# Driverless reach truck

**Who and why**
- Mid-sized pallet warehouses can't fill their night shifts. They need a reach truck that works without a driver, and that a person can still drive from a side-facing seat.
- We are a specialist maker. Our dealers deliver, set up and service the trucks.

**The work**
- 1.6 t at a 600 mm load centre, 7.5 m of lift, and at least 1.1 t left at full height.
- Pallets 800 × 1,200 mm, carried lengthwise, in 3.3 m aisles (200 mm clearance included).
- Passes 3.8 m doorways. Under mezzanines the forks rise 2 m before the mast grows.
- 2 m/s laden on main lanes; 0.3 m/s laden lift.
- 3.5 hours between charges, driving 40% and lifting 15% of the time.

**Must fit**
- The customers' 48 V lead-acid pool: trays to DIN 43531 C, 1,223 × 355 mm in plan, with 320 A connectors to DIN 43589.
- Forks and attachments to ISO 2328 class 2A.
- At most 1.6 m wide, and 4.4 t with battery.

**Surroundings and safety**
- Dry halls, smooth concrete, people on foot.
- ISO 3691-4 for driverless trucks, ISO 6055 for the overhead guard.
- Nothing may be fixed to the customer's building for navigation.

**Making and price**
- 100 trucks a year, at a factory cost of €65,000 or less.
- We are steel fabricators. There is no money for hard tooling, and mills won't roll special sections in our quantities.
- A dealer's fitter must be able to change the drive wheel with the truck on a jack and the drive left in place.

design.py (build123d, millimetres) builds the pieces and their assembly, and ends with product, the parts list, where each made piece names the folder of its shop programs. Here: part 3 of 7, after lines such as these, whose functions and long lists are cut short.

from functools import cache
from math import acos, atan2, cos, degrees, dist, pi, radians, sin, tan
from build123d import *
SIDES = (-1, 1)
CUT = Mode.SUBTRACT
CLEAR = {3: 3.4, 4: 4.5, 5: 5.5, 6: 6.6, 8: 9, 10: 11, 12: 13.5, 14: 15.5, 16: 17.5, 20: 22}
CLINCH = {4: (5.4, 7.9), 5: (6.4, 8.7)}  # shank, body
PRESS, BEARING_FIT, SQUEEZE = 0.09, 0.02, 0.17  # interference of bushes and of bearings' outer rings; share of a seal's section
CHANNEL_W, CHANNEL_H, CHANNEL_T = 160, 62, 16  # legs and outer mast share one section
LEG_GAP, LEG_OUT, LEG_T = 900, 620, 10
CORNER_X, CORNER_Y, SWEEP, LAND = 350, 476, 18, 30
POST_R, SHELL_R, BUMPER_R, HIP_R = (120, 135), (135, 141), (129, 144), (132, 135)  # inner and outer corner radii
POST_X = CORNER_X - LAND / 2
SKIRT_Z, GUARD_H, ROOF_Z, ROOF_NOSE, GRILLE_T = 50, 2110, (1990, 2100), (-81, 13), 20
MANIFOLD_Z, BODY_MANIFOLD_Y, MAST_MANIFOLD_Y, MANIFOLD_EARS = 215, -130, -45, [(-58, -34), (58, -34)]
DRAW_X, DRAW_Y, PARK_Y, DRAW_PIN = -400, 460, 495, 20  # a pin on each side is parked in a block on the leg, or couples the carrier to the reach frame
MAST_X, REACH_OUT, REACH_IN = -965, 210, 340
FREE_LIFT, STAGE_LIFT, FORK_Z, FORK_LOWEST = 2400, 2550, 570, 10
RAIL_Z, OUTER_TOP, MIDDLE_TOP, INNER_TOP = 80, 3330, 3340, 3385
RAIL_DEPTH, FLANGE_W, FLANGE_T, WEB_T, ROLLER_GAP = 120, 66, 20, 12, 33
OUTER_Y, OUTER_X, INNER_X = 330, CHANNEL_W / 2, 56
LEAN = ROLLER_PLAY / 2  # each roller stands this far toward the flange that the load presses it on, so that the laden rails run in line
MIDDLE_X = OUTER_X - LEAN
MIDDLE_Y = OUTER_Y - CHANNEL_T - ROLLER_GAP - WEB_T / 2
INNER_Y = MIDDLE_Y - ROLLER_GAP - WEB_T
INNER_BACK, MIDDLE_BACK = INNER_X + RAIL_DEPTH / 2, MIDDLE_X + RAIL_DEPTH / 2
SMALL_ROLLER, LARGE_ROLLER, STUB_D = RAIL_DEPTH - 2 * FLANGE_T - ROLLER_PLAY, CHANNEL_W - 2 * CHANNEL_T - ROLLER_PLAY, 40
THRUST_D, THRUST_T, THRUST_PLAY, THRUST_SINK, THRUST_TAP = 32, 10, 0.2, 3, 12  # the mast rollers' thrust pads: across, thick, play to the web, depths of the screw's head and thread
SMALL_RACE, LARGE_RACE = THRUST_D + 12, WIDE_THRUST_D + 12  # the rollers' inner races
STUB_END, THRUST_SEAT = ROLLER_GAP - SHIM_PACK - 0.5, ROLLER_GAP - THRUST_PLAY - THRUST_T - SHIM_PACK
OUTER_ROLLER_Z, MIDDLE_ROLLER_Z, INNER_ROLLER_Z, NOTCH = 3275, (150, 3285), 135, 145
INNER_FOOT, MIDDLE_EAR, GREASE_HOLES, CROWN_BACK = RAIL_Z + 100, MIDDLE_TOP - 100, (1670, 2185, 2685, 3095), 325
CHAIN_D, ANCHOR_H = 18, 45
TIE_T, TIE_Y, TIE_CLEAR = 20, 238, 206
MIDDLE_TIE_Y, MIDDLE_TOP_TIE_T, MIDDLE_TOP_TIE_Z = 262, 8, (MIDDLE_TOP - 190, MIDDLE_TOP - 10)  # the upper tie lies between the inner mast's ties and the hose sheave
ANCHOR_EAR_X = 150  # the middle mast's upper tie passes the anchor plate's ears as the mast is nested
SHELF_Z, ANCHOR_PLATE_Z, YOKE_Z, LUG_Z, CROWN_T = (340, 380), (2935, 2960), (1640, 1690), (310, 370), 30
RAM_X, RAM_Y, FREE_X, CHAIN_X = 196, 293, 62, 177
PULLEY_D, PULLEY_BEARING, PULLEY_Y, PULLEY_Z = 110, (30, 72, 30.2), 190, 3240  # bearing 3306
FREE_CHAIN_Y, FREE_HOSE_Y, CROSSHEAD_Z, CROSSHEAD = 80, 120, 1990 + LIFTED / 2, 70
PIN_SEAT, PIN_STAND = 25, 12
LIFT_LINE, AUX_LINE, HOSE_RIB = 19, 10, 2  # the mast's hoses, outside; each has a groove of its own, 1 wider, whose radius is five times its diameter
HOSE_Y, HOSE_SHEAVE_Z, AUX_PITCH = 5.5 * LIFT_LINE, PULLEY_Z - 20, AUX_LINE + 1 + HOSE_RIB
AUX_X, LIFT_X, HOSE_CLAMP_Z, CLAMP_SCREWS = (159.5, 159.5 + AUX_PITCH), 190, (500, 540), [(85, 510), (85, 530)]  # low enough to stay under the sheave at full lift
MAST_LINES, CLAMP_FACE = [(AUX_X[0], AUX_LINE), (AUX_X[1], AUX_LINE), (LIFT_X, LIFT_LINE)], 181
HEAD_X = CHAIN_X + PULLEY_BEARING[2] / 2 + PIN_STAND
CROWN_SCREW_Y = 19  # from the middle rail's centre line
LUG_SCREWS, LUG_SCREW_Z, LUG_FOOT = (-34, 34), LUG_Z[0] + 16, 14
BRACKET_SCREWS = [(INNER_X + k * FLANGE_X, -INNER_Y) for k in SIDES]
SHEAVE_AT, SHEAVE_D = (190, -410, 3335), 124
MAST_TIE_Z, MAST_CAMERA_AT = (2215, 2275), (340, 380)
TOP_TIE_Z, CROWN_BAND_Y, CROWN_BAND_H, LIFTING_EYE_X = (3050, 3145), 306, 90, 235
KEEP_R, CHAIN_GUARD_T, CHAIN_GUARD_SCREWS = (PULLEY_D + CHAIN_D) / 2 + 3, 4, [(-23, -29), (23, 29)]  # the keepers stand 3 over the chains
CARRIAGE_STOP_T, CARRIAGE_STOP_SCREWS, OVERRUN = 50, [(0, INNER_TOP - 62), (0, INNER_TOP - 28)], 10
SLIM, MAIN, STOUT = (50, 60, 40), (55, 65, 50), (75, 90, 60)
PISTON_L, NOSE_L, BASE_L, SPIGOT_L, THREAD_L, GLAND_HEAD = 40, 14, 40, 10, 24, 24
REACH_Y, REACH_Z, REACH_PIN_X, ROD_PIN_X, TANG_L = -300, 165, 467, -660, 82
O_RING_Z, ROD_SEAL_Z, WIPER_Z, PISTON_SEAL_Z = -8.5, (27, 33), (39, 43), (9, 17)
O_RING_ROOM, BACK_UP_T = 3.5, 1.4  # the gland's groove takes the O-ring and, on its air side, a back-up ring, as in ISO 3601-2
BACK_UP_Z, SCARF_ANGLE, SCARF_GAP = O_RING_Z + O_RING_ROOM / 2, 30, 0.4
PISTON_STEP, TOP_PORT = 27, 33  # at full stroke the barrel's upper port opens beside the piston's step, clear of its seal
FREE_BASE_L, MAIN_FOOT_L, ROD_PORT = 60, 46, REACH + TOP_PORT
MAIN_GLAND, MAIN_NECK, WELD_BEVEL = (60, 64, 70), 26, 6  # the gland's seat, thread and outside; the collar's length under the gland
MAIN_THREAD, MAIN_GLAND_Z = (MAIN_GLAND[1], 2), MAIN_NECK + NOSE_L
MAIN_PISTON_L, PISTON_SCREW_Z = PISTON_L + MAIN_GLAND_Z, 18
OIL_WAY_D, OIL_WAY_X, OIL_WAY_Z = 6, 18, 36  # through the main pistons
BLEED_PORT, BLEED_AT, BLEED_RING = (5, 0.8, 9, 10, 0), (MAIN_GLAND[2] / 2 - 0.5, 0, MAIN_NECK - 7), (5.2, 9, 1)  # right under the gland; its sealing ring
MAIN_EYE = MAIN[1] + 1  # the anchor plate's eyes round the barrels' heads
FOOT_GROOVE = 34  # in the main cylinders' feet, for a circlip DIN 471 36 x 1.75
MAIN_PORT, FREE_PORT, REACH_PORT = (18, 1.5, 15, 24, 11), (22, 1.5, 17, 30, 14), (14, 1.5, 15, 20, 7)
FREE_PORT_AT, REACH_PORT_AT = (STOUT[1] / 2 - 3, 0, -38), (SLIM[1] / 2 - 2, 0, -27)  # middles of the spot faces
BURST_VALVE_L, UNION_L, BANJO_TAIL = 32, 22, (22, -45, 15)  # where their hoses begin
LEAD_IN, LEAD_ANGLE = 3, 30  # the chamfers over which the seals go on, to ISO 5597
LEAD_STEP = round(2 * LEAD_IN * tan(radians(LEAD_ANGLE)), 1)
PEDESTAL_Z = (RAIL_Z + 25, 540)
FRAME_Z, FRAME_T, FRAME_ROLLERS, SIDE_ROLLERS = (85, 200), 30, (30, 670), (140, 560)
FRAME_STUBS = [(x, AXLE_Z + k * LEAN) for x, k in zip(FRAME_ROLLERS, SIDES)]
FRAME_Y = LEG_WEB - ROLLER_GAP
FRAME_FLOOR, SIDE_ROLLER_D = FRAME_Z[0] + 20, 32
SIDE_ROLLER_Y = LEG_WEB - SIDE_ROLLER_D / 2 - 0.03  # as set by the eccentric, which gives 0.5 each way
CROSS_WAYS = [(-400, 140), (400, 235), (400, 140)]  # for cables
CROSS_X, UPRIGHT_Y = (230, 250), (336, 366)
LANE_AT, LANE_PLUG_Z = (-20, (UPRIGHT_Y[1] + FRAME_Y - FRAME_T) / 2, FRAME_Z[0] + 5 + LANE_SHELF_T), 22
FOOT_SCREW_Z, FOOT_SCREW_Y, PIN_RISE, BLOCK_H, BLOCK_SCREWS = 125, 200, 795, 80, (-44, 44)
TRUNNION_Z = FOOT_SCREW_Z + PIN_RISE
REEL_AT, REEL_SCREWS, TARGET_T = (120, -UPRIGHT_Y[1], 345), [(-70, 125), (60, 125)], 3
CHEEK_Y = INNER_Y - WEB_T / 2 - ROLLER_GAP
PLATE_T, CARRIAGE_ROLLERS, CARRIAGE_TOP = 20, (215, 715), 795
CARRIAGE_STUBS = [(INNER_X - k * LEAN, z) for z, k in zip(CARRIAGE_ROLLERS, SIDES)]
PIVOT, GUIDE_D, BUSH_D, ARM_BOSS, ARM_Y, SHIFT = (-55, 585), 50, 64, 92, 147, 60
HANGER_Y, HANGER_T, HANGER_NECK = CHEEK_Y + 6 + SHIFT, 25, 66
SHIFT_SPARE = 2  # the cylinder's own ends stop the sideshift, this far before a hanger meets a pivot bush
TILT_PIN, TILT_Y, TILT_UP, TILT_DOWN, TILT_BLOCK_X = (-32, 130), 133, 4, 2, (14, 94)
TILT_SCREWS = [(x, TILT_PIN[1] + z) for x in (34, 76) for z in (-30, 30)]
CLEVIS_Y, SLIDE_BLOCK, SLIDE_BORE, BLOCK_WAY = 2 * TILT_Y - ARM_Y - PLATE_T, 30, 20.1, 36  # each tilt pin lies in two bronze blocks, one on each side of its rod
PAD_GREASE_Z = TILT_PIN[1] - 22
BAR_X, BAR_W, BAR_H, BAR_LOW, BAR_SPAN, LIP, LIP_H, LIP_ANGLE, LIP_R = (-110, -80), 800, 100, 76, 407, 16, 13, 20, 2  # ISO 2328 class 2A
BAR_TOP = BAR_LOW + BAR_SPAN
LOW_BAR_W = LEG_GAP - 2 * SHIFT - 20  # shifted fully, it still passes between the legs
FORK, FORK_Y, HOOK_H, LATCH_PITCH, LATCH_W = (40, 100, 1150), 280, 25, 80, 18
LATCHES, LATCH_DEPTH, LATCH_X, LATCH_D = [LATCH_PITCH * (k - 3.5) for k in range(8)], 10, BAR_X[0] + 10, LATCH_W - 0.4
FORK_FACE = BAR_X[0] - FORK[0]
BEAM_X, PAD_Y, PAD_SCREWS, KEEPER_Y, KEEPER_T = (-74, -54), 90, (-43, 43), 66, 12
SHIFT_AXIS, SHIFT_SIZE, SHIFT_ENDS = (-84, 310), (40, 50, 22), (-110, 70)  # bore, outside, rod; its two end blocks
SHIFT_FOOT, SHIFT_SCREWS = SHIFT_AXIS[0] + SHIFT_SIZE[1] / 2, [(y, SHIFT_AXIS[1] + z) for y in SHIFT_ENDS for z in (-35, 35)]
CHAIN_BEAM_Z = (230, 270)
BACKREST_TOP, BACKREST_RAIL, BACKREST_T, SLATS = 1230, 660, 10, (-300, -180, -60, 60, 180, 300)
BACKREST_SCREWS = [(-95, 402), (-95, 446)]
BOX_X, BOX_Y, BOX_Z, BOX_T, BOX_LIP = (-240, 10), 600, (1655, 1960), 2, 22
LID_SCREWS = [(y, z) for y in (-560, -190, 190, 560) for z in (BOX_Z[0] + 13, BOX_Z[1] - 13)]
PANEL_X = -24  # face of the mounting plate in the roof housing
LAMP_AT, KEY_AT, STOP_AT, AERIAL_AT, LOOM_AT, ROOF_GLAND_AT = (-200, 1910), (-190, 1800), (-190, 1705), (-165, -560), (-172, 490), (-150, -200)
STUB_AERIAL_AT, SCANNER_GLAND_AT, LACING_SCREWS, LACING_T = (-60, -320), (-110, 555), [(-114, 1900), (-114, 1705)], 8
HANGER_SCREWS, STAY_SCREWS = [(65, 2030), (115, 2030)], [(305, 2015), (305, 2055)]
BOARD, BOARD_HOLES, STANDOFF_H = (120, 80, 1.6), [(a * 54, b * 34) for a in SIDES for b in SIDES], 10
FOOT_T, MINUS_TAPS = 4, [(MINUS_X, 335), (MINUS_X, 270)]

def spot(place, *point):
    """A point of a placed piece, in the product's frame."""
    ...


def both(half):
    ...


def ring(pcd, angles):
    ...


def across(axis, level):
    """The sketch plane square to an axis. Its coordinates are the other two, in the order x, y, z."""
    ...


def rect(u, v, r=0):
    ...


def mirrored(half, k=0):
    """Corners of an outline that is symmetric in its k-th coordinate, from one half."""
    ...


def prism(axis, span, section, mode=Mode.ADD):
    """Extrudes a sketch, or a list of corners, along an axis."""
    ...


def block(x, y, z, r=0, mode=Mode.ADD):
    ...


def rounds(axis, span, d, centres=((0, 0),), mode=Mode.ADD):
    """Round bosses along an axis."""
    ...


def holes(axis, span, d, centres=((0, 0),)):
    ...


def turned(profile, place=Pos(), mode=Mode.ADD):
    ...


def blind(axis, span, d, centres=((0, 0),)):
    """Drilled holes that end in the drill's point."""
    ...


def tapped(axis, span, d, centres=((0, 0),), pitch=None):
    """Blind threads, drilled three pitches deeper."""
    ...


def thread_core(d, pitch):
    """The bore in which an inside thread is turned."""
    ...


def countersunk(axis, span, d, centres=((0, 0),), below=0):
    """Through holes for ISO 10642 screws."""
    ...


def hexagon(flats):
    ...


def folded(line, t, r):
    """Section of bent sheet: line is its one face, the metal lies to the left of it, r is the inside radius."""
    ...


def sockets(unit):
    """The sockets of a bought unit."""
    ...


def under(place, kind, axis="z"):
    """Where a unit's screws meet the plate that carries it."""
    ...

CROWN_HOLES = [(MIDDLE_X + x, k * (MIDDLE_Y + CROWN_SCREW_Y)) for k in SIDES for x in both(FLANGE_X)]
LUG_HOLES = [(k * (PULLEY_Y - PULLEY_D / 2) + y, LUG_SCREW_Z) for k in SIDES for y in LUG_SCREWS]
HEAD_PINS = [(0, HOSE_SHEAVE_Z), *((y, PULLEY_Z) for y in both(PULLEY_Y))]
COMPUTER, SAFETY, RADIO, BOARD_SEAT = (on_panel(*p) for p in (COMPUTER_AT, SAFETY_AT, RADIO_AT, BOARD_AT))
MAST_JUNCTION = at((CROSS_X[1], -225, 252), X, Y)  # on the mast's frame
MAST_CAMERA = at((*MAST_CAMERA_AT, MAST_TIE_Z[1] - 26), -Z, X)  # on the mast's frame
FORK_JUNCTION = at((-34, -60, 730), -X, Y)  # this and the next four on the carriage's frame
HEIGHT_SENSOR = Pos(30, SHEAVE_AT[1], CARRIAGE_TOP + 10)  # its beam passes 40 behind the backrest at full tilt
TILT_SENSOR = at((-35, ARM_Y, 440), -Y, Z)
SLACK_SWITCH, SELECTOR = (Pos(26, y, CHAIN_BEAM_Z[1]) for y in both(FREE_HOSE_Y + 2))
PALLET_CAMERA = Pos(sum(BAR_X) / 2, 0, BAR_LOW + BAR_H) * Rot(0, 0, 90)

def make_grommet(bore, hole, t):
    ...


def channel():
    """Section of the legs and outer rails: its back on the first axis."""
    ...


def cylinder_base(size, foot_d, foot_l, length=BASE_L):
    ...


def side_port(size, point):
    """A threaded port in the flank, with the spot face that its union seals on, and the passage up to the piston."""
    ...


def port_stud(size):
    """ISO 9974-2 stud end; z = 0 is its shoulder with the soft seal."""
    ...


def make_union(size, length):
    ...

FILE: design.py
def make_burst_valve():
    """A union with a poppet that shuts if the hose bursts; a web across the bore guides its stem."""
    with BuildPart() as p:
        add(make_union(MAIN_PORT, BURST_VALVE_L))
        block(both(0.75), both(MAIN_PORT[4] / 2), (BURST_VALVE_L - 6, BURST_VALVE_L - 1))
    return p.part


def make_banjo_valve():
    """The free-lift cylinder's hose-burst valve, whose tail points down beside the pedestal."""
    x, y, z = BANJO_TAIL
    with BuildPart() as p:
        port_stud(FREE_PORT)
        rounds("z", (3, 2 * z), 36)
        prism("z", (2 * z, 2 * z + 8), hexagon(27))
        block(both(12), (y - 12, 0), (z - 11.5, z + 11.5), 3)
        rounds("x", (0, x), 22, [(y, z)])
        holes("z", (-FREE_PORT[2], z + 7), 13)
        holes("y", (0, y), 12, [(0, z)])
        holes("x", (-7, x), 13, [(y, z)])
    return p.part


def make_main_base():
    (d, pitch, depth, _, passage), low = MAIN_PORT, -BASE_L - MAIN_FOOT_L
    with BuildPart() as p:
        cylinder_base(MAIN, 35.5, MAIN_FOOT_L)
        turned([(MAIN[1] - 8, -BASE_L), (MAIN[1], -BASE_L), (MAIN[1], 4 - BASE_L)], mode=CUT)  # clears the fillet weld between shelf and rail
        holes("z", (low, 0), passage)
        tapped("z", (low, low + depth), d, pitch=pitch)
        turned(rect((FOOT_GROOVE, 40), (-BASE_L - 42.2, -BASE_L - 40.2)), mode=CUT)  # circlip groove
    return p.part


def make_free_base():
    with BuildPart() as p:
        cylinder_base(STOUT, STOUT[0] - 0.4, 25, FREE_BASE_L)
        side_port(FREE_PORT, FREE_PORT_AT)
        tapped("x", (-STOUT[0] / 2, -STOUT[0] / 2 + 16), 8, [(0, -FREE_BASE_L - 14)])
    return p.part


def make_reach_base():
    with BuildPart() as p:
        cylinder_base(SLIM, 40, TANG_L - BASE_L + 25)
        side_port(REACH_PORT, REACH_PORT_AT)
        holes("y", both(25), 20.2, [(0, -TANG_L)])
    return p.part


def make_collar(size):
    """Welded on the barrel's mouth (z = 0) and threaded for the gland."""
    bore, outside, _ = size
    with BuildPart() as p:
        turned([(outside + 0.3, -10), (outside + 10, -10), (outside + 12, -9), (outside + 12, THREAD_L), (bore + 6, THREAD_L), (bore + 6, 0), (outside + 0.3, 0)])
    return p.part


def make_main_collar():
    """Butt-welded to the barrel's mouth (z = 0) on a mandrel that lines up the two bores. It takes the gland and the bleed screw."""
    (seat, thread_d, outside), (screw, _, _, face, _), (x, _, z) = MAIN_GLAND, BLEED_PORT, BLEED_AT
    bore, top = MAIN[0] + 0.5, MAIN_GLAND_Z + THREAD_L
    with BuildPart() as p:
        turned([(bore, 0), (outside - 2 * WELD_BEVEL, 0), (outside, WELD_BEVEL), (outside, top), (thread_d, top), (thread_d, MAIN_GLAND_Z), (thread_core(*MAIN_THREAD), MAIN_GLAND_Z),
                (seat, MAIN_GLAND_Z - 2), (seat, MAIN_NECK - 1), (bore, MAIN_NECK - 2)])
        turned(rect((bore, thread_d + 0.4), (MAIN_GLAND_Z, MAIN_GLAND_Z + 5)), mode=CUT)  # thread relief
        holes("x", (x, outside), face, [(0, z)])
        holes("x", (0, x), screw, [(0, z)])
    return p.part


def gland(rod, seat, thread_d, outside):
    """Guides and seals a rod; z = 0 is the floor of the thread that it is screwed into."""
    top = THREAD_L + GLAND_HEAD
    turned([(rod + 0.1, -NOSE_L), (seat - 2.1, -NOSE_L), (seat - 0.1, 1 - NOSE_L), (seat - 0.1, 2), (thread_d - 3, 2), (thread_d, 3.5), (thread_d, THREAD_L), (outside, THREAD_L),
            (outside, top - 2), (outside - 4, top), (rod + 2.1, top), (rod + 0.1, top - 1)])
    turned(rect((thread_d - 3, thread_d + 2), (THREAD_L - 5, THREAD_L)), mode=CUT)  # thread relief
    turned(rect((seat - 4, seat), (BACK_UP_Z - O_RING_ROOM, BACK_UP_Z + BACK_UP_T)), mode=CUT)
    for z in (ROD_SEAL_Z, WIPER_Z):
        turned(rect((rod, rod + 8), z), mode=CUT)


def make_gland(size):
    bore, outside, rod = size
    top = THREAD_L + GLAND_HEAD
    with BuildPart() as p:
        gland(rod, bore, bore + 6, outside + 12)
        blind("z", (top, top - 6), 5.5, [(x, 0) for x in both(outside / 2 - 1)])  # for a pin spanner
    return p.part


def make_main_gland():
    r = MAIN_GLAND[2] / 2
    with BuildPart() as p:
        gland(MAIN[2], *MAIN_GLAND)
        for k in SIDES:
            blind("x", (k * r, k * (r - 3.5)), 6, [(0, (ROD_SEAL_Z[1] + WIPER_Z[0]) / 2)])  # for a hook spanner
    return p.part


def make_back_up_ring(size):
    """Closes the gap between gland and barrel behind the O-ring. It opens at a scarf cut to pass the gland's nose."""
    bore = size[0]
    with BuildPart() as p:
        turned(rect((bore - 4, bore), (0, BACK_UP_T)))
        with BuildSketch(Plane.YZ), Locations((0, BACK_UP_T / 2)):
            Rectangle(5 * BACK_UP_T, SCARF_GAP, rotation=SCARF_ANGLE)
        extrude(amount=bore, mode=CUT)
    return p.part


def make_piston(size):
    """The oil gets under it by a recess; an O-ring under the rod seals the screw."""
    d, step, recess, top = size[0] - 0.15, size[0] - 5, size[0] - 10, PISTON_L
    with BuildPart() as p:
        turned([(recess, 0), (d - 2, 0), (d, 1), (d, PISTON_STEP - 1), (d - 2, PISTON_STEP), (step, PISTON_STEP), (step, top),
                (23.5, top), (23.5, top - 2), (16.2, top - 2), (16.2, PISTON_SCREW_Z), (26, PISTON_SCREW_Z), (26, 1.5), (recess, 1.5)])
        turned(rect((size[0] - 8, size[0]), PISTON_SEAL_Z), mode=CUT)
    return p.part


def make_main_piston():
    """It has no seal, and drilled ways lead the oil past its guide. Its long step stops on the gland, and keeps the rod's two guides apart at full lift."""
    d, step, recess, top = MAIN[0] - 0.15, MAIN[0] - 1.5, MAIN[0] - 10, MAIN_PISTON_L
    with BuildPart() as p:
        turned([(recess, 0), (d - 2, 0), (d, 1), (d, PISTON_STEP - 1), (step, PISTON_STEP), (step, top),
                (16.2, top), (16.2, PISTON_SCREW_Z), (26, PISTON_SCREW_Z), (26, 1.5), (recess, 1.5)])
        holes("x", both(d / 2), OIL_WAY_D + 2, [(0, OIL_WAY_Z)])
        holes("z", (0, OIL_WAY_Z), OIL_WAY_D, [(x, 0) for x in both(OIL_WAY_X)])
    return p.part


def rod_bar(d, length):
    """The gland goes on over the chamfer at the piston's end."""
    turned([(0, 0), (d - LEAD_STEP, 0), (d, LEAD_IN), (d, length), (0, length)])


def make_lift_rod(size, length):
    with BuildPart() as p:
        rod_bar(size[2], length)
        tapped("z", (0, 34), 16)
        tapped("z", (length, length - 36), 16)
    return p.part


def make_reach_rod():
    pin = REACH_PIN_X - TANG_L - REACH_IN - PISTON_L - ROD_PIN_X
    with BuildPart() as p:
        rod_bar(SLIM[2], pin + 28)
        tapped("z", (0, 34), 16)
        holes("y", both(25), 20.2, [(0, pin)])
    return p.part


def make_pin(grip):
    """A headed pin of 20 with a circlip groove."""
    with BuildPart() as p:
        turned([(0, 3), (25, 3), (26, 2.5), (26, 0), (20, 0), (20, -grip - 4), (18, -grip - 5), (0, -grip - 5)])
        turned(rect((19, 22), (-grip - 1.5, -grip - 0.2)), mode=CUT)
    return p.part


# ---------------------------------------------------------------- rollers and pulleys

def make_roller_stub(race, pad):
    """The fixed part of a mast roller: stub, inner race, and the socket for a thrust pad; sized to these rails."""
    socket, rib = pad + 0.2, race + 6
    with BuildPart() as p:
        turned([(0, 1 - WEB_T), (STUB_D - 2, 1 - WEB_T), (STUB_D, 2 - WEB_T), (STUB_D, 0), (rib, 0), (rib, 6.9), (race, 6.9), (race, 28.1), (rib, 28.1), (rib, STUB_END),
                (socket + 1, STUB_END), (socket, STUB_END - 0.5), (socket, THRUST_SEAT), (0, THRUST_SEAT)])
        tapped("z", (THRUST_SEAT, THRUST_SEAT - THRUST_TAP), 5)
    return p.part


def thrust_pad_blank(d=THRUST_D):
    with BuildPart(mode=Mode.PRIVATE) as p:
        turned([(0, 0), (d - 1, 0), (d, 0.5), (d, THRUST_T - 1), (d - 2, THRUST_T), (0, THRUST_T)])
    return p.part


def make_thrust_pad(d=THRUST_D):
    """Lies on its shims in a mast roller's stub, and slides, greased, on the next rail's web."""
    with BuildPart() as p:
        add(thrust_pad_blank(d))
        countersunk("z", (THRUST_T, 0), 5, below=THRUST_SINK)
    return p.part


def make_large_roller():
    far, bore, recess = ROLLER_GAP - 2, LARGE_RACE + 0.1, LARGE_RACE + 8
    with BuildPart() as p:
        turned([(bore, 7), (recess, 7), (recess, 2), (LARGE_ROLLER, 2, 1), (LARGE_ROLLER, far, 2), (recess, far), (recess, 28), (bore, 28)])
    return p.part


def make_small_roller():
    """Its face stands 5 off the web that it runs beside, so that its rounded edge clears the rail's fillet weld of 6."""
    far, bore, recess = ROLLER_GAP - 5, SMALL_RACE + 0.1, SMALL_RACE + 8
    with BuildPart() as p:
        turned([(bore, 7), (recess, 7), (recess, 5), (SMALL_ROLLER, 5, 1), (SMALL_ROLLER, far, 3), (bore, far)])
    return p.part


def make_side_roller_stud():
    with BuildPart() as p:
        turned([(0, -25), (12, -25), (12, -11), (14.95, -11), (14.95, 0), (21, 0), (21, 1), (14, 1), (14, 15.2), (21, 15.2), (21, 17), (0, 17)])
        prism("z", (12, 17), hexagon(6), CUT)
    return p.part


def pulley(rim, grooves):
    """z = 0 is the middle of its bearing, which lies between a shoulder and a DIN 472 circlip. A groove is (tread, middle, width)."""
    _, bore, wide = PULLEY_BEARING
    low, high = min(-18, *(z - w / 2 - 3 for _, z, w in grooves)), max(21, *(z + w / 2 + 3 for _, z, w in grooves))
    turned([(bore - 8, low), (rim - 1, low), (rim, low + 0.5), (rim, high - 0.5), (rim - 1, high), (bore + 1, high), (bore - BEARING_FIT, high - 0.5),
            (bore - BEARING_FIT, -wide / 2), (bore - 8, -wide / 2)])
    for tread, z, w in grooves:
        turned(rect((tread, rim), (z - w / 2, z + w / 2)), mode=CUT)
    turned(rect((bore - 1, bore + 3), (wide / 2, wide / 2 + 2.65)), mode=CUT)


def make_pulley():
    with BuildPart() as p:
        pulley(PULLEY_D + 12, [(PULLEY_D - CHAIN_D, 0, 30)])
    return p.part


def make_hose_pulley():
    with BuildPart() as p:
        pulley(PULLEY_D + 12, [(PULLEY_D - AUX_LINE, z, AUX_LINE + 1) for z in both(AUX_PITCH / 2)])
    return p.part


def make_hose_sheave():
    with BuildPart() as p:
        pulley(2 * HOSE_Y + 13, [(2 * HOSE_Y - d, CHAIN_X - x, d + 1) for x, d in MAST_LINES])
    return p.part


def make_hose_clamp():
    x = (INNER_BACK + TIE_T, CLAMP_FACE)
    with BuildPart() as p:
        block(x, (HOSE_Y - 28, HOSE_Y), HOSE_CLAMP_Z, 3)
        block((x[0], LIFT_X + 12.5), (HOSE_Y - 13, HOSE_Y + 13), HOSE_CLAMP_Z, 3)
        for u, d in MAST_LINES:
            holes("z", HOSE_CLAMP_Z, d, [(u, HOSE_Y)])
        holes("x", x, CLEAR[6], CLAMP_SCREWS)
    return p.part


def make_pulley_pin(seat):
    """Welded in below z = 0."""
    d, end = PULLEY_BEARING[0], PIN_STAND + seat
    with BuildPart() as p:
        turned([(0, -PIN_SEAT), (STUB_D - 2, -PIN_SEAT), (STUB_D - 0.05, 1 - PIN_SEAT), (STUB_D - 0.05, PIN_STAND), (d, PIN_STAND), (d, end + 4), (d - 2, end + 5), (0, end + 5)])
        turned(rect((28.6, d), (end, end + 1.6)), mode=CUT)
    return p.part


def make_chain_anchor(grip):
    """Clevis with its pin above z = 0, threaded shank below."""
    with BuildPart() as p:
        block(both(11), both(14), (0, ANCHOR_H), 3)
        for y in (-8, 0, 8):
            block(both(11), (y - 2, y + 2), (ANCHOR_H - 22, ANCHOR_H), mode=CUT)
        rounds("y", both(15), 7, [(0, ANCHOR_H - 10)])
        rounds("z", (-grip - 34, 0), 16)
    return p.part


def make_crosshead():
    y = FREE_CHAIN_Y - PULLEY_BEARING[2] / 2 - PIN_STAND
    with BuildPart() as p:
        block(both(CROSSHEAD / 2), both(y), both(CROSSHEAD / 2))
        holes("y", both(y), STUB_D)
        holes("z", both(CROSSHEAD / 2), CLEAR[16])
        tapped("z", (CROSSHEAD / 2, CROSSHEAD / 2 - 10), 6, CHAIN_GUARD_SCREWS)
    return p.part


def make_chain_guard():
    """Its wings keep slack chains and hoses on the crosshead's pulleys."""
    top, y = CROSSHEAD / 2, 54
    with BuildPart() as p:
        prism("x", both(33), folded([(-FREE_CHAIN_Y - 22, KEEP_R), (-y, KEEP_R), (-y, top), (y, top), (y, KEEP_R), (FREE_HOSE_Y + 22, KEEP_R)], CHAIN_GUARD_T, 4))
        holes("z", (top, top + CHAIN_GUARD_T), 38)
        holes("z", (top, top + CHAIN_GUARD_T), CLEAR[6], CHAIN_GUARD_SCREWS)
    return p.part


def make_chain_keeper():
    """Stands out from the head plate over a main chain's pulley."""
    with BuildPart() as p:
        block((HEAD_X - 46, HEAD_X), both(30), (KEEP_R, KEEP_R + 10))
    return p.part


def make_cable_sheave():
    rim = SHEAVE_D + 14
    with BuildPart() as p:
        turned([(25, -9), (rim, -9), (rim, 9), (31, 9), (30 - BEARING_FIT, 8.5), (30 - BEARING_FIT, -4.5), (25, -4.5)])
        turned(rect((SHEAVE_D - 9, rim), both(5)), mode=CUT)
        turned(rect((29, 31.4), (4.5, 5.8)), mode=CUT)  # circlip groove
        holes("z", both(9), 11, ring(74, range(20, 380, 90)))
    return p.part


def make_sheave_bracket():
    t, y, front = 10, SHEAVE_AT[1] + 16, INNER_X - 66
    with BuildPart() as p:
        prism("x", (front, SHEAVE_AT[0] + 30), folded([(y + t, SHEAVE_AT[2] - 25), (y + t, INNER_TOP), (-INNER_Y + 25, INNER_TOP)], t, 16))
        prism("z", (SHEAVE_AT[2] - 30, INNER_TOP + t), [(front, -INNER_Y - 30), (SHEAVE_AT[0] - 30, y + 70), (SHEAVE_AT[0] - 30, y), (front, y)], CUT)
        holes("y", (y, y + t), 10, [SHEAVE_AT[::2]])
        holes("z", (INNER_TOP, INNER_TOP + t), CLEAR[8], BRACKET_SCREWS)
    return p.part


# ---------------------------------------------------------------- reach frame

def make_frame_side():
    with BuildPart() as p:
        prism("y", (0, FRAME_T), rect((FRAME_ROLLERS[0] - 55, FRAME_ROLLERS[1] + 55), FRAME_Z, 12))
        holes("y", (0, FRAME_T), STUB_D, FRAME_STUBS)
    return p.part


def make_frame_cross_plate():
    y = FRAME_Y - FRAME_T
    with BuildPart() as p:
        prism("x", CROSS_X, mirrored([(y, FRAME_Z[0]), (y, 390, 20), (UPRIGHT_Y[1], 440), (UPRIGHT_Y[1], 660), (300, 660, 10), (280, 620, 20)]))
        prism("x", CROSS_X, rect(both(270), (320, 520), 30), CUT)
        prism("x", CROSS_X, rect((MAST_MANIFOLD_Y - 47, MAST_MANIFOLD_Y + 47), (MANIFOLD_Z - 47, MANIFOLD_Z + 47), 2), CUT)
        holes("x", CROSS_X, CLEAR[20], [(v, FOOT_SCREW_Z) for v in both(FOOT_SCREW_Y)])
        holes("x", CROSS_X, 8, [(MAST_MANIFOLD_Y + v, MANIFOLD_Z + z) for v, z in MANIFOLD_EARS])
        holes("x", CROSS_X, 5, under(MAST_JUNCTION, "box", "x"))
        holes("x", CROSS_X, 26, CROSS_WAYS)
    return p.part


def make_frame_floor():
    y = FRAME_Y - FRAME_T
    with BuildPart() as p:
        prism("z", (FRAME_Z[0], FRAME_FLOOR), mirrored([(CROSS_X[1], y), (600, y), (600, y - 70, 20), (430, 180, 60)], 1))
    return p.part


def make_frame_upright():
    t, top = UPRIGHT_Y[1] - UPRIGHT_Y[0], TRUNNION_Z - BLOCK_H / 2
    with BuildPart() as p:
        prism("y", (0, t), [(-10, FRAME_Z[0]), (CROSS_X[0], FRAME_Z[0]), (CROSS_X[0], 660), (OUTER_X + 65, 760, 40), (OUTER_X + 65, top), (OUTER_X - 65, top), (-10, 460)])
        tapped("z", (top, top - 35), 12, [(OUTER_X + x, t / 2) for x in BLOCK_SCREWS])
        holes("y", (0, t), 8, [(REEL_AT[0] + x, REEL_AT[2] + z) for x, z in REEL_SCREWS])
    return p.part


def make_frame_gusset():
    wide = FRAME_Y - FRAME_T - UPRIGHT_Y[1]
    with BuildPart() as p:
        prism("x", both(10), [(0, FRAME_Z[0]), (wide, FRAME_Z[0]), (wide, 390, 20), (15, 450), (0, 450)])
        holes("x", both(10), 26, [(wide / 2, LANE_AT[2] + LANE_PLUG_Z)])  # for the lane scanner's plug
    return p.part


def make_draw_eye():
    """With the mast drawn in, it lies over the tongue of the battery's carrier."""
    y = FRAME_Y - FRAME_T - DRAW_Y
    with BuildPart() as p:
        prism("z", both(6), [(5, y), (25, y), (25, 22, 14), (-25, 22, 14), (-25, -22, 14), (0, -22)])
        holes("z", both(6), DRAW_PIN + 1)
    return p.part


def make_height_target():
    """What the height sensor's beam falls on; the reel's screws hold it."""
    y, top = REEL_AT[1] - FOOT_T, REEL_AT[2] + 147
    with BuildPart() as p:
        prism("x", (-5, 192), folded([(y, top - 34), (y, top), (-LEG_GAP / 2, top)], TARGET_T, 3))
        holes("y", (y, y - TARGET_T), CLEAR[8], [(REEL_AT[0] + x, REEL_AT[2] + z) for x, z in REEL_SCREWS])
    return p.part


def make_side_roller_block():
    with BuildPart() as p:
        block(both(25), (0, 30), (-12, 0))
        holes("z", (-12, 0), 15, [(0, SIDE_ROLLER_Y - FRAME_Y)])
    return p.part


def make_mast_block():
    with BuildPart() as p:
        block(both(62), both(15), both(BLOCK_H / 2))
        holes("y", both(15), 50)
        holes("z", both(BLOCK_H / 2), CLEAR[12], [(x, 0) for x in BLOCK_SCREWS])
    return p.part


def make_mast_bush():
    with BuildPart() as p:
        turned([(43.3, -15), (49, -15), (50 + PRESS, -14), (50 + PRESS, 15), (42.3, 15), (42.3, -14.5)])
    return p.part


def make_trunnion():
    """z = 0 is the back of the outer rail."""
    gap = UPRIGHT_Y[0] - OUTER_Y
    with BuildPart() as p:
        turned([(0, -12), (38, -12), (39.8, -11), (39.8, 0), (60, 0), (60, gap - 0.2), (42, gap - 0.2), (42, gap + 31), (40, gap + 32), (0, gap + 32)])
    return p.part


# ---------------------------------------------------------------- mast

def make_outer_rail():
    with BuildPart() as p:
        prism("z", (RAIL_Z, OUTER_TOP), channel())
        holes("y", (0, CHANNEL_T), STUB_D, [(0, OUTER_ROLLER_Z), (0, TRUNNION_Z)])
        holes("y", (0, CHANNEL_T), 34, [(0, z) for z in GREASE_HOLES])
    return p.part


def flange(top, low_notch=False, high_notch=False):
    """The I-rails are welded from two flanges and a web with fillets of 6, in a jig that centres the web, and straightened to a gauge."""
    # +y is outward; the notches make room for rollers
    w, web = FLANGE_W / 2, WEB_T / 2
    low = [(web, RAIL_Z), (web, RAIL_Z + NOTCH, 10), (w, RAIL_Z + NOTCH)] if low_notch else [(w, RAIL_Z)]
    high = [(web, top), (web, MIDDLE_EAR), (-w, MIDDLE_EAR)] if high_notch else [(-w, top)]
    prism("x", both(FLANGE_T / 2), [(-w, RAIL_Z), *low, (w, top), *high])


def make_middle_flange(front):
    with BuildPart() as p:
        flange(MIDDLE_TOP, True, front)
        tapped("z", (MIDDLE_TOP, MIDDLE_TOP - 24), 10, [(0, CROWN_SCREW_Y)])
    return p.part


def make_inner_front_flange():
    with BuildPart() as p:
        flange(INNER_TOP)
        tapped("z", (INNER_TOP, INNER_TOP - 20), 8)
    return p.part


def make_inner_rear_flange():
    """It stands on the web's foot, which carries the lower roller."""
    with BuildPart() as p:
        block(both(FLANGE_T / 2), both(FLANGE_W / 2), (INNER_FOOT, INNER_TOP))
        tapped("z", (INNER_TOP, INNER_TOP - 20), 8)
    return p.part


def make_middle_web():
    w = RAIL_DEPTH / 2 - FLANGE_T
    with BuildPart() as p:
        prism("y", both(WEB_T / 2), [(-w, RAIL_Z), (w, RAIL_Z), (w, MIDDLE_TOP), (-w - FLANGE_T, MIDDLE_TOP), (-w - FLANGE_T, MIDDLE_EAR), (-w, MIDDLE_EAR)])
        holes("y", both(WEB_T / 2), STUB_D, [(OUTER_X + LEAN - MIDDLE_X, MIDDLE_ROLLER_Z[0]), (INNER_X + LEAN - MIDDLE_X, MIDDLE_ROLLER_Z[1])])
    return p.part


def make_inner_web():
    w = RAIL_DEPTH / 2 - FLANGE_T
    with BuildPart() as p:
        prism("y", both(WEB_T / 2), [(-w, RAIL_Z), (w + FLANGE_T, RAIL_Z), (w + FLANGE_T, INNER_FOOT), (w, INNER_FOOT), (w, INNER_TOP), (-w, INNER_TOP)])
        holes("y", both(WEB_T / 2), STUB_D, [(MIDDLE_X + LEAN - INNER_X, INNER_ROLLER_Z)])
        holes("y", both(WEB_T / 2), 10, CARRIAGE_STOP_SCREWS)
    return p.part


def make_carriage_stop():
    """Screwed to the inner rail's web once the carriage is in. It meets the carriage's cheek just past full free lift."""
    with BuildPart() as p:
        block(both(20), (0, CARRIAGE_STOP_T), (FORK_LOWEST + FREE_LIFT + CARRIAGE_TOP + OVERRUN, INNER_TOP - 10))
        holes("y", (0, CARRIAGE_STOP_T), CLEAR[10], CARRIAGE_STOP_SCREWS)
    return p.part


def make_foot_bar():
    with BuildPart() as p:
        block((CHANNEL_W, CROSS_X[0]), both(OUTER_Y), (FOOT_SCREW_Z - 40, FOOT_SCREW_Z + 40))
        tapped("x", (CROSS_X[0], CROSS_X[0] - 36), 20, [(y, FOOT_SCREW_Z) for y in both(FOOT_SCREW_Y)])
    return p.part


def make_cylinder_shelf():
    with BuildPart() as p:
        prism("z", SHELF_Z, mirrored([(TIE_CLEAR, 195, 15), (CHANNEL_W, 225), (CHANNEL_W, OUTER_Y), (CROSS_X[0] - 1, OUTER_Y, 10)], 1))
        holes("z", SHELF_Z, 36, [(RAM_X, y) for y in both(RAM_Y)])
    return p.part


def make_anchor_plate():
    """Its eyes hold the main barrels' heads against buckling, and it takes the fixed ends of the main chains."""
    with BuildPart() as p:
        prism("z", ANCHOR_PLATE_Z, mirrored([(TIE_CLEAR, 190, 15), (ANCHOR_EAR_X, 208, 6), (ANCHOR_EAR_X, OUTER_Y - CHANNEL_H - 2), (CHANNEL_W, OUTER_Y - CHANNEL_H - 2), (CHANNEL_W, OUTER_Y + 10), (280, OUTER_Y + 10, 60)], 1))
        holes("z", ANCHOR_PLATE_Z, MAIN_EYE, [(RAM_X, y) for y in both(RAM_Y)])  # beside these, its fillet welds to the rails are 3
        holes("z", ANCHOR_PLATE_Z, CLEAR[16], [(CHAIN_X, y) for y in both(PULLEY_Y + PULLEY_D / 2)])
    return p.part


def band(z, front, back, y, t, r):
    """A flat tie, bent round the back of the mast."""
    prism("z", z, folded([(front, -y - t), (back, -y - t), (back, y + t), (front, y + t)], t, r))


def make_mast_tie():
    with BuildPart() as p:
        band(MAST_TIE_Z, 110, 246, OUTER_Y, 10, 20)
    return p.part


def make_top_tie():
    with BuildPart() as p:
        band(TOP_TIE_Z, 100, 335, OUTER_Y, 10, 80)
    return p.part


def make_crown_band():
    with BuildPart() as p:
        band((MIDDLE_TOP - CROWN_BAND_H, MIDDLE_TOP), 225, CROWN_BACK - 4, CROWN_BAND_Y, 8, 64)
    return p.part


def make_lifting_eye():
    with BuildPart() as p:
        prism("y", (0, 10), rect(both(20), (0, 46)))
        rounds("y", (0, 10), 70, [(0, 46)])
        holes("y", (0, 10), 40, [(0, 46)])
    return p.part


def make_crown_tab():
    z = MIDDLE_TOP - CROWN_BAND_H
    with BuildPart() as p:
        block((225, 352), (CROWN_BAND_Y - 6, CROWN_BAND_Y + 54), (z - 8, z), 5)
    return p.part


def make_camera_arm():
    z, y = (MAST_TIE_Z[1] - 26, MAST_TIE_Z[1] - 18), OUTER_Y + 10
    with BuildPart() as p:
        prism("z", z, [(125, y), (MAST_CAMERA_AT[0] + 52, y, 8), (MAST_CAMERA_AT[0] + 52, y + 75, 8), (260, y + 75, 30), (125, y + 30, 8)])
        holes("z", z, 5, under(MAST_CAMERA, "camera"))
    return p.part


def make_middle_tie():
    with BuildPart() as p:
        block((MIDDLE_BACK, MIDDLE_BACK + 10), both(MIDDLE_TIE_Y), (RAIL_Z, RAIL_Z + 150))
    return p.part


def make_middle_top_tie():
    """It closes the middle mast to a welded frame, and takes the mast's sway off the crown's screws."""
    with BuildPart() as p:
        block((MIDDLE_BACK, MIDDLE_BACK + MIDDLE_TOP_TIE_T), both(MIDDLE_TIE_Y), MIDDLE_TOP_TIE_Z)
    return p.part

def make_crown():
    z, inside = (MIDDLE_TOP, MIDDLE_TOP + CROWN_T), MIDDLE_Y - 8
    with BuildPart() as p:
        prism("z", z, mirrored([(MIDDLE_BACK + 2, inside, 4), (12, inside), (12, 325, 8), (CROWN_BACK, 325, 75)], 1))
        holes("z", z, CLEAR[10], CROWN_HOLES)
        holes("z", z, CLEAR[16], [(RAM_X, y) for y in both(RAM_Y)])
    return p.part


def make_head_plate():
    x = (HEAD_X, HEAD_X + PIN_SEAT)
    with BuildPart() as p:
        prism("x", x, mirrored([(PULLEY_Y + 50, HOSE_SHEAVE_Z - 50, 40), (PULLEY_Y + 70, MIDDLE_TOP)]))
        holes("x", x, STUB_D, HEAD_PINS)
    return p.part


def make_inner_foot_tie():
    x = (INNER_BACK, INNER_BACK + TIE_T)
    with BuildPart() as p:
        prism("x", x, rect(both(TIE_Y - 4), (RAIL_Z, LUG_Z[1] + 10), 6))
        prism("x", x, rect((HOSE_Y - 35, HOSE_Y + 13), (LUG_Z[0], HOSE_CLAMP_Z[1] + 4), 6))
        holes("x", x, 12, LUG_HOLES)
        holes("x", x, 6, CLAMP_SCREWS)
    return p.part


def make_inner_top_tie():
    with BuildPart() as p:
        block((INNER_BACK, INNER_BACK + TIE_T), both(TIE_Y), (INNER_TOP - 100, INNER_TOP))
    return p.part


def make_inner_shelf():
    with BuildPart() as p:
        block((INNER_BACK - 110, INNER_BACK), both(80), (RAIL_Z, PEDESTAL_Z[0]))
    return p.part


def make_pedestal():
    with BuildPart() as p:
        turned(rect(STOUT[:2], PEDESTAL_Z))
        holes("x", (-STOUT[1], 0), CLEAR[8], [(0, PEDESTAL_Z[1] - 14)])
    return p.part


def make_yoke():
    """The inner mast's middle tie: it holds the free-lift barrel and the fixed ends of its chains."""
    with BuildPart() as p:
        prism("z", YOKE_Z, mirrored([(38, 59, 4), (98, 59, 6), (98, 140, 6), (INNER_BACK, 160), (INNER_BACK, TIE_Y), (INNER_BACK + TIE_T, TIE_Y)], 1))
        holes("z", YOKE_Z, STOUT[1] + 1, [(FREE_X, 0)])
        holes("z", YOKE_Z, CLEAR[16], [(FREE_X + PULLEY_D / 2, y) for y in both(FREE_CHAIN_Y)])
        holes("z", YOKE_Z, 26, [(FREE_X + PULLEY_D / 2, FREE_HOSE_Y)])
    return p.part


def make_chain_lug():
    """Its foot passes in front of the hoses, its nose beside them."""
    x = INNER_BACK + TIE_T
    with BuildPart() as p:
        prism("z", LUG_Z, mirrored([(x, 52), (x + LUG_FOOT, 52), (x + LUG_FOOT, 15, 5), (CHAIN_X + 17, 15, 8)], 1))
        holes("z", LUG_Z, CLEAR[16], [(CHAIN_X, 0)])
        countersunk("x", (x + LUG_FOOT, x), 12, [(y, LUG_SCREW_Z) for y in LUG_SCREWS])
    return p.part


# ---------------------------------------------------------------- carriage, tilt and sideshift

def make_carriage_cheek():
    x, z = PIVOT
    with BuildPart() as p:
        prism("y", (0, PLATE_T), [(4, 80, 8), (96, 80, 8), (96, CARRIAGE_TOP, 8), (-14, CARRIAGE_TOP), (-14, z + 60, 8), (x - 48, z + 46, 40), (x - 48, z - 44, 40), (4, z - 90, 30)])
        holes("y", (0, PLATE_T), BUSH_D + 0.4, [PIVOT])
        holes("y", (0, PLATE_T), STUB_D, CARRIAGE_STUBS)
        holes("y", (0, PLATE_T), 10, TILT_SCREWS)
    return p.part


def make_carriage_plate():
    with BuildPart() as p:
        prism("x", (-34, -14), rect(both(CHEEK_Y), (665, CARRIAGE_TOP), 3))
        holes("x", (-34, -14), 5, under(FORK_JUNCTION, "carriage box", "x"))
    return p.part


def make_chain_beam():
    y = CHEEK_Y - PLATE_T
    with BuildPart() as p:
        prism("z", CHAIN_BEAM_Z, mirrored([(-28, 110, 10), (6, 140), (6, y), (70, y), (70, 100, 10), (30, 66, 6), (4, 45, 10)], 1))
        holes("z", CHAIN_BEAM_Z, CLEAR[16], [(FREE_X - PULLEY_D / 2, v) for v in both(FREE_CHAIN_Y)])
        tapped("z", (CHAIN_BEAM_Z[1], CHAIN_BEAM_Z[1] - 12), 5, under(SELECTOR, "selector") + under(SLACK_SWITCH, "selector"))
    return p.part


def make_sensor_arm():
    """Reaches round the near rail to the cable and carries the height sensor."""
    z, y = (CARRIAGE_TOP, CARRIAGE_TOP + 10), SHEAVE_AT[1]
    with BuildPart() as p:
        prism("z", z, [(-14, -110, 5), (-70, -110, 5), (-70, y - 30, 15), (165, y - 30, 10), (165, y + 28, 10), (-14, y + 28, 10)])
        holes("z", z, 5, under(HEIGHT_SENSOR, "box"))
        holes("z", z, 24, [tuple(HEIGHT_SENSOR.position)[:2]])
        holes("z", z, 16, [(SHEAVE_AT[0] - SHEAVE_D / 2, y)])
    return p.part


def block_way():
    """The notch in which a slide block rises and falls. The tilt beam closes it, and takes the block's thrust on its rolled face."""
    x, z = TILT_PIN
    prism("y", (0, PLATE_T), rect((BEAM_X[0], x + SLIDE_BLOCK / 2 + 0.3), (z - BLOCK_WAY / 2, z + BLOCK_WAY / 2), 1), CUT)


def make_tilt_arm():
    x, z = PIVOT
    with BuildPart() as p:
        prism("y", (0, PLATE_T), [(BEAM_X[1], 88), (-5, 88, 15), (-5, 170, 30), (-16, 210, 30), (-16, z), (BEAM_X[1], z)])
        rounds("y", (0, PLATE_T), ARM_BOSS, [PIVOT])
        holes("y", (0, PLATE_T), BUSH_D, [PIVOT])
        holes("y", (0, PLATE_T), CLEAR[6], [((BEAM_X[1] - 16) / 2, v) for v in (240, z - 70)])  # for the boring fixture and the welding jig
        holes("y", (0, PLATE_T), 5, under(TILT_SENSOR, "tilt", "y"))
        holes("x", (x - ARM_BOSS / 2, x), 6, [(PLATE_T / 2, z)])  # for the bush's grease nipple
        block_way()
    return p.part


def make_clevis_lug():
    z = TILT_PIN[1]
    with BuildPart() as p:
        prism("y", (0, PLATE_T), [(BEAM_X[1], 88), (-5, 88, 15), (-5, z + 30, 10), (BEAM_X[1], z + 30)])
        block_way()
    return p.part


def make_slide_block():
    """z is its pin's axis."""
    with BuildPart() as p:
        block((BEAM_X[1] - TILT_PIN[0] + 0.05, SLIDE_BLOCK / 2), both(SLIDE_BLOCK / 2), both(PLATE_T / 2))
        holes("z", both(PLATE_T / 2), SLIDE_BORE)
    return p.part


def make_tilt_beam():
    with BuildPart() as p:
        block(BEAM_X, both(ARM_Y + PLATE_T), (84, 174))
        holes("x", BEAM_X, 5, [(y + v, TILT_PIN[1]) for y in both(PAD_Y) for v in PAD_SCREWS])
        holes("x", BEAM_X, 6, [(y, PAD_GREASE_Z) for y in both(PAD_Y)])
    return p.part


def make_shift_plate():
    x = (SHIFT_FOOT, SHIFT_FOOT + 12)
    with BuildPart() as p:
        block(x, both(ARM_Y), (SHIFT_AXIS[1] - 50, SHIFT_AXIS[1] + 50))
        holes("x", x, 8, SHIFT_SCREWS)
    return p.part


def make_slide_pad():
    x = (BAR_X[1], BEAM_X[0])
    with BuildPart() as p:
        prism("x", x, rect(both(55), (TILT_PIN[1] - 35, TILT_PIN[1] + 35), 6))
        countersunk("x", x, 5, [(y, TILT_PIN[1]) for y in PAD_SCREWS], 1)
        with BuildSketch(across("x", x[0])), Locations((0, TILT_PIN[1])):  # grease pocket
            SlotCenterToCenter(2 * (TILT_PIN[1] - PAD_GREASE_Z), 7, rotation=90)
        extrude(amount=x[1] - x[0], mode=CUT)
    return p.part


def make_pivot_bush():
    """Pressed into the tilt arm, it turns in the cheek, and the guide bar slides in it."""
    flange, end, d, middle = CHEEK_Y + 0.2, HANGER_Y - SHIFT - SHIFT_SPARE, BUSH_D + PRESS, ARM_Y + PLATE_T / 2
    with BuildPart() as p:
        turned([(GUIDE_D + 0.3, ARM_Y), (d - 2, ARM_Y), (d, ARM_Y + 1), (d, flange), (78, flange), (78, end), (GUIDE_D + 2.3, end), (GUIDE_D + 0.3, end - 1)])
        for groove in ((GUIDE_D, GUIDE_D + 3), (BUSH_D - 3, BUSH_D + 1)):  # grease ways
            turned(rect(groove, (middle - 2.5, middle + 2.5)), mode=CUT)
        holes("x", (0, BUSH_D), 3, [(0, middle)])
    return p.part


def make_tilt_cylinder():
    """Block cylinder, bore 40; y = 0 and z = 0 lie on its axis."""
    y = CHEEK_Y - PLATE_T - TILT_Y
    with BuildPart() as p:
        prism("x", TILT_BLOCK_X, rect(both(y), both(40), 3))
        holes("x", (TILT_BLOCK_X[0] + 10, TILT_BLOCK_X[1] - 8), 40)
        holes("x", (TILT_BLOCK_X[0], TILT_BLOCK_X[0] + 10), 22.1)
        holes("y", both(y), CLEAR[10], [(x, z - TILT_PIN[1]) for x, z in TILT_SCREWS])
    return p.part


def make_tilt_rod():
    piston, eye = TILT_BLOCK_X[0] + 10 + 32, both(ARM_Y - TILT_Y - 0.2)
    with BuildPart() as p:
        rounds("y", eye, 36, [(TILT_PIN[0], 0)])
        rounds("x", (TILT_PIN[0], piston), 22)
        rounds("x", (piston, piston + 14), 39.9)
        holes("y", eye, SLIDE_BORE, [(TILT_PIN[0], 0)])
    return p.part


def make_shift_cylinder():
    (x, z), (bore, outside, rod) = SHIFT_AXIS, SHIFT_SIZE
    with BuildPart() as p:
        rounds("y", SHIFT_ENDS, outside - 1, [SHIFT_AXIS])
        for y in SHIFT_ENDS:
            block((x - outside / 2, SHIFT_FOOT), (y - 15, y + 15), (z - outside / 2, z + outside / 2))
            block((SHIFT_FOOT - 12, SHIFT_FOOT), (y - 15, y + 15), (z - 45, z + 45))
        holes("y", (-30 - SHIFT, -10 + SHIFT), bore, [SHIFT_AXIS])
        holes("y", (0, 85), rod + 0.1, [SHIFT_AXIS])
        holes("x", (x, SHIFT_FOOT), CLEAR[8], SHIFT_SCREWS)
        sockets("Shift cylinder")
    return p.part


def make_shift_rod():
    with BuildPart() as p:
        rounds("y", (-30, -10), SHIFT_SIZE[0] - 0.1, [SHIFT_AXIS])
        rounds("y", (-10, HANGER_Y), SHIFT_SIZE[2], [SHIFT_AXIS])
        holes("y", (HANGER_Y - 26, HANGER_Y), 12, [SHIFT_AXIS])
    return p.part


def fork_bar(width):
    """ISO 2328 class 2 edge along z = 0, with the bar below it."""
    foot = BAR_X[0] + LIP + LIP_H * tan(radians(LIP_ANGLE))
    prism("y", both(width / 2), [(BAR_X[0], -BAR_H), (BAR_X[1], -BAR_H), (BAR_X[1], -LIP_H), (foot, -LIP_H, LIP_R), (BAR_X[0] + LIP, 0), (BAR_X[0], 0)])


def make_upper_fork_bar():
    with BuildPart() as p:
        fork_bar(BAR_W)
        for y in LATCHES:
            block(BAR_X, (y - LATCH_W / 2, y + LATCH_W / 2), (-LATCH_DEPTH, 0), mode=CUT)
        for y in both(BAR_W / 2):
            tapped("y", (y, y * 0.94), 12, [(x, z - BAR_TOP) for x, z in BACKREST_SCREWS])
    return p.part


def make_lower_fork_bar():
    """Fitted upside down."""
    with BuildPart() as p:
        fork_bar(LOW_BAR_W)
        tapped("z", (-BAR_H, 18 - BAR_H), 8, [(sum(BAR_X) / 2, y) for y in both(KEEPER_Y)])
        tapped("z", (-BAR_H, 12 - BAR_H), 5, under(PALLET_CAMERA, "small"))
    return p.part


def make_hanger():
    (x, z), back, tab = PIVOT, BAR_X[1], SHIFT_AXIS[1]
    with BuildPart() as p:
        prism("y", (0, HANGER_T), [(back, 100), (back + 30, 100, 10), (back + HANGER_NECK, 500, 100), (back + HANGER_NECK, z), (back, z), (back, tab + 45), (back - 25, tab + 25, 8), (back - 25, tab - 25, 8), (back, tab - 45)])
        rounds("y", (0, HANGER_T), 88, [PIVOT])
        holes("y", (0, HANGER_T), GUIDE_D + 0.3, [PIVOT])
        holes("y", (0, HANGER_T), CLEAR[12], [SHIFT_AXIS])
    return p.part


def make_guide_bar():
    half = HANGER_Y + HANGER_T
    with BuildPart() as p:
        rounds("z", both(half), GUIDE_D)
        for k in SIDES:
            tapped("z", (k * half, k * (half - 26)), 10)
    return p.part


def make_keeper():
    """Hooks behind the tilt beam, so that the forks can't swing up."""
    x, z, t = BEAM_X[1] + 2, BAR_LOW + BAR_H, KEEPER_T
    with BuildPart() as p:
        prism("y", both(10), [(BAR_X[0] + 2, z), (x, z, 2), (x, z - 14), (x + t, z - 14, 3), (x + t, z + t, 6), (BAR_X[0] + 2, z + t)])
        holes("z", (z, z + t), CLEAR[8], [(sum(BAR_X) / 2, 0)])
    return p.part


def make_fork():
    """ISO 2328 class 2A, with its hooks and the hole for the latch pin, which drops into a notch of the bar."""
    (t, w, length), back = FORK, BAR_X[0]
    lip, foot, tip = back + LIP + 0.3, back + LIP + 0.3 + 11 * tan(radians(LIP_ANGLE)), FORK_FACE - length
    with BuildPart() as p:
        prism("y", both(w / 2), [(tip, t - 10), (tip + 600, 0), (back, 0, 35), (back, BAR_LOW - 24), (back + 29, BAR_LOW - 24), (back + 29, BAR_LOW + 10), (foot, BAR_LOW + 10), (lip, BAR_LOW - 0.3),
                                 (back, BAR_LOW - 0.3), (back, BAR_TOP), (lip, BAR_TOP), (foot, BAR_TOP - 11), (back + 29, BAR_TOP - 11), (back + 29, BAR_TOP + HOOK_H, 8), (FORK_FACE, BAR_TOP + HOOK_H, 12),
                                 (FORK_FACE, t, 20), (tip, t)])
        prism("z", (0, BAR_TOP + 60), mirrored([(0, w / 2 + 1), (tip + 70, w / 2 + 1), (tip, w / 2 - 22, 15)], 1), Mode.INTERSECT)
        holes("z", (BAR_TOP - 11, BAR_TOP + HOOK_H), LATCH_D + 0.1, [(LATCH_X, 0)])
    return p.part


def make_fork_latch():
    with BuildPart() as p:
        turned([(0, -HOOK_H - 8), (LATCH_D - 2, -HOOK_H - 8), (LATCH_D, -HOOK_H - 7), (LATCH_D, 0), (26, 0), (26, 8, 2), (0, 8)])
    return p.part


def make_backrest_side():
    with BuildPart() as p:
        prism("y", (0, BACKREST_T), [(FORK_FACE + 5, 345, 20), (-22, 325, 12), (-22, 600), (-32, CARRIAGE_TOP - 14, 8), (FORK_FACE + 55, CARRIAGE_TOP - 14, 10), (FORK_FACE + 55, BACKREST_TOP), (FORK_FACE + 5, BACKREST_TOP)])
        holes("y", (0, BACKREST_T), CLEAR[12], BACKREST_SCREWS)
    return p.part


def make_backrest_rail():
    with BuildPart() as p:
        block((FORK_FACE + 5, FORK_FACE + 45), both(BAR_W / 2), (-BACKREST_T, 0))
    return p.part


def make_backrest_slat():
    with BuildPart() as p:
        block((FORK_FACE + 5, FORK_FACE + 35), both(4), (BACKREST_RAIL, BACKREST_TOP - BACKREST_T))
    return p.part


# ---------------------------------------------------------------- automation kit

def make_roof_housing():
    """Floor and rear wall; the wall runs on up to the guard's roof."""
    front, (low, top) = BOX_X[0] + BOX_T, BOX_Z
    with BuildPart() as p:
        prism("y", both(BOX_Y - BOX_T), folded([(front, low + BOX_LIP), (front, low), (BOX_X[1], low), (BOX_X[1], ROOF_Z[0] + 7)], BOX_T, 2))
        for k in SIDES:
            block((0, BOX_X[1]), sorted((k * (CORNER_Y + POST_R[0] - 7), k * BOX_Y)), (top, ROOF_Z[1]), mode=CUT)
        holes("x", (front, front + BOX_T), CLINCH[4][0], LID_SCREWS)
        for d, centre in ((44, LOOM_AT), (30, SCANNER_GLAND_AT), (22.5, STUB_AERIAL_AT)):
            holes("z", (low, low + BOX_T), d, [centre])
    return p.part


def housing_end():
    prism("y", (0, BOX_T), rect((BOX_X[0] + BOX_T, BOX_X[1]), BOX_Z, 4))
    with BuildSketch(mode=Mode.PRIVATE) as vents, Locations((-60, 1870), (-48, 1870)):
        SlotOverall(70, 6, rotation=90)
    prism("y", (0, BOX_T), vents.sketch, CUT)


def make_housing_near_end():
    with BuildPart() as p:
        housing_end()
        holes("y", (0, BOX_T), 22.5, [LAMP_AT, KEY_AT, STOP_AT])  # IEC 60947-5-1 panel holes
        holes("y", (0, BOX_T), CLEAR[6], LACING_SCREWS)
    return p.part


def make_lacing_bar():
    """The key switch's wires are tied to it."""
    (x, top), (_, low) = LACING_SCREWS
    with BuildPart() as p:
        block((x - 10, x + 10), (0, LACING_T), (low - 12, top + 12))
        holes("y", (0, LACING_T), 6, LACING_SCREWS)
    return p.part


def make_loom_boot():
    with BuildPart() as p:
        add(make_grommet(24, 44, BOX_T))
        turned([(24, 5), (46, 5), (28, 65), (24, 65)])
    return p.part


def make_housing_far_end():
    with BuildPart() as p:
        housing_end()
        holes("y", (0, BOX_T), 22.5, [STOP_AT])  # IEC 60947-5-1 panel hole for this side's stop button
    return p.part


def make_clinch_nut(d):
    shank, body = CLINCH[d]
    with BuildPart() as p:
        turned([(d, -0.9), (shank, -0.9), (shank, 0), (body, 0), (body, 2), (d, 2)])
    return p.part


def make_housing_lid():
    x = (BOX_X[0], BOX_X[0] + BOX_T)
    with BuildPart() as p:
        prism("x", x, rect(both(BOX_Y), BOX_Z, 4))
        holes("x", x, CLEAR[4], LID_SCREWS)
    return p.part


def make_mounting_plate():
    x = (PANEL_X, PANEL_X + 6)
    with BuildPart() as p:
        prism("x", x, rect(both(BOX_Y - BOX_T), (BOX_Z[0] + 28, BOX_Z[1] - 28)))
        holes("x", x, 5, under(COMPUTER, "computer", "x") + under(SAFETY, "safety", "x") + under(RADIO, "box", "x"))
        holes("x", x, 3, [tuple(spot(BOARD_SEAT, *c))[1:] for c in BOARD_HOLES])
    return p.part


def make_housing_top():
    front, top = BOX_X[0] + BOX_T, BOX_Z[1]
    with BuildPart() as p:
        prism("y", both(BOX_Y - BOX_T), folded([(BOX_X[1] - BOX_T, top), (front, top), (front, top - BOX_LIP)], BOX_T, 2))
        holes("x", (front, front + BOX_T), CLINCH[4][0], LID_SCREWS)
        holes("z", (top - BOX_T, top), 30, [ROOF_GLAND_AT])
        holes("z", (top - BOX_T, top), 22.5, [AERIAL_AT])
    return p.part


def make_housing_hanger():
    z = BOX_Z[1]
    with BuildPart() as p:
        prism("y", (0, 6), [(-60, z), (BOX_X[1], z), (140, z + 35, 10), (140, z + 95, 10), (42, z + 95, 10), (42, z + 26, 8), (-60, z + 22, 8)])
        holes("y", (0, 6), CLEAR[10], HANGER_SCREWS)
    return p.part


def make_housing_stay():
    """Runs back from the housing's far end to the guard, beside the driver's head."""
    with BuildPart() as p:
        prism("y", (0, 6), [(BOX_X[1], 1665), (POST_X - 2, 1665, 10), (POST_X - 2, 2075, 6), (280, 2075, 6), (280, 1862, 20), (BOX_X[1], 1862)])
        holes("y", (0, 6), CLEAR[10], STAY_SCREWS)
    return p.part
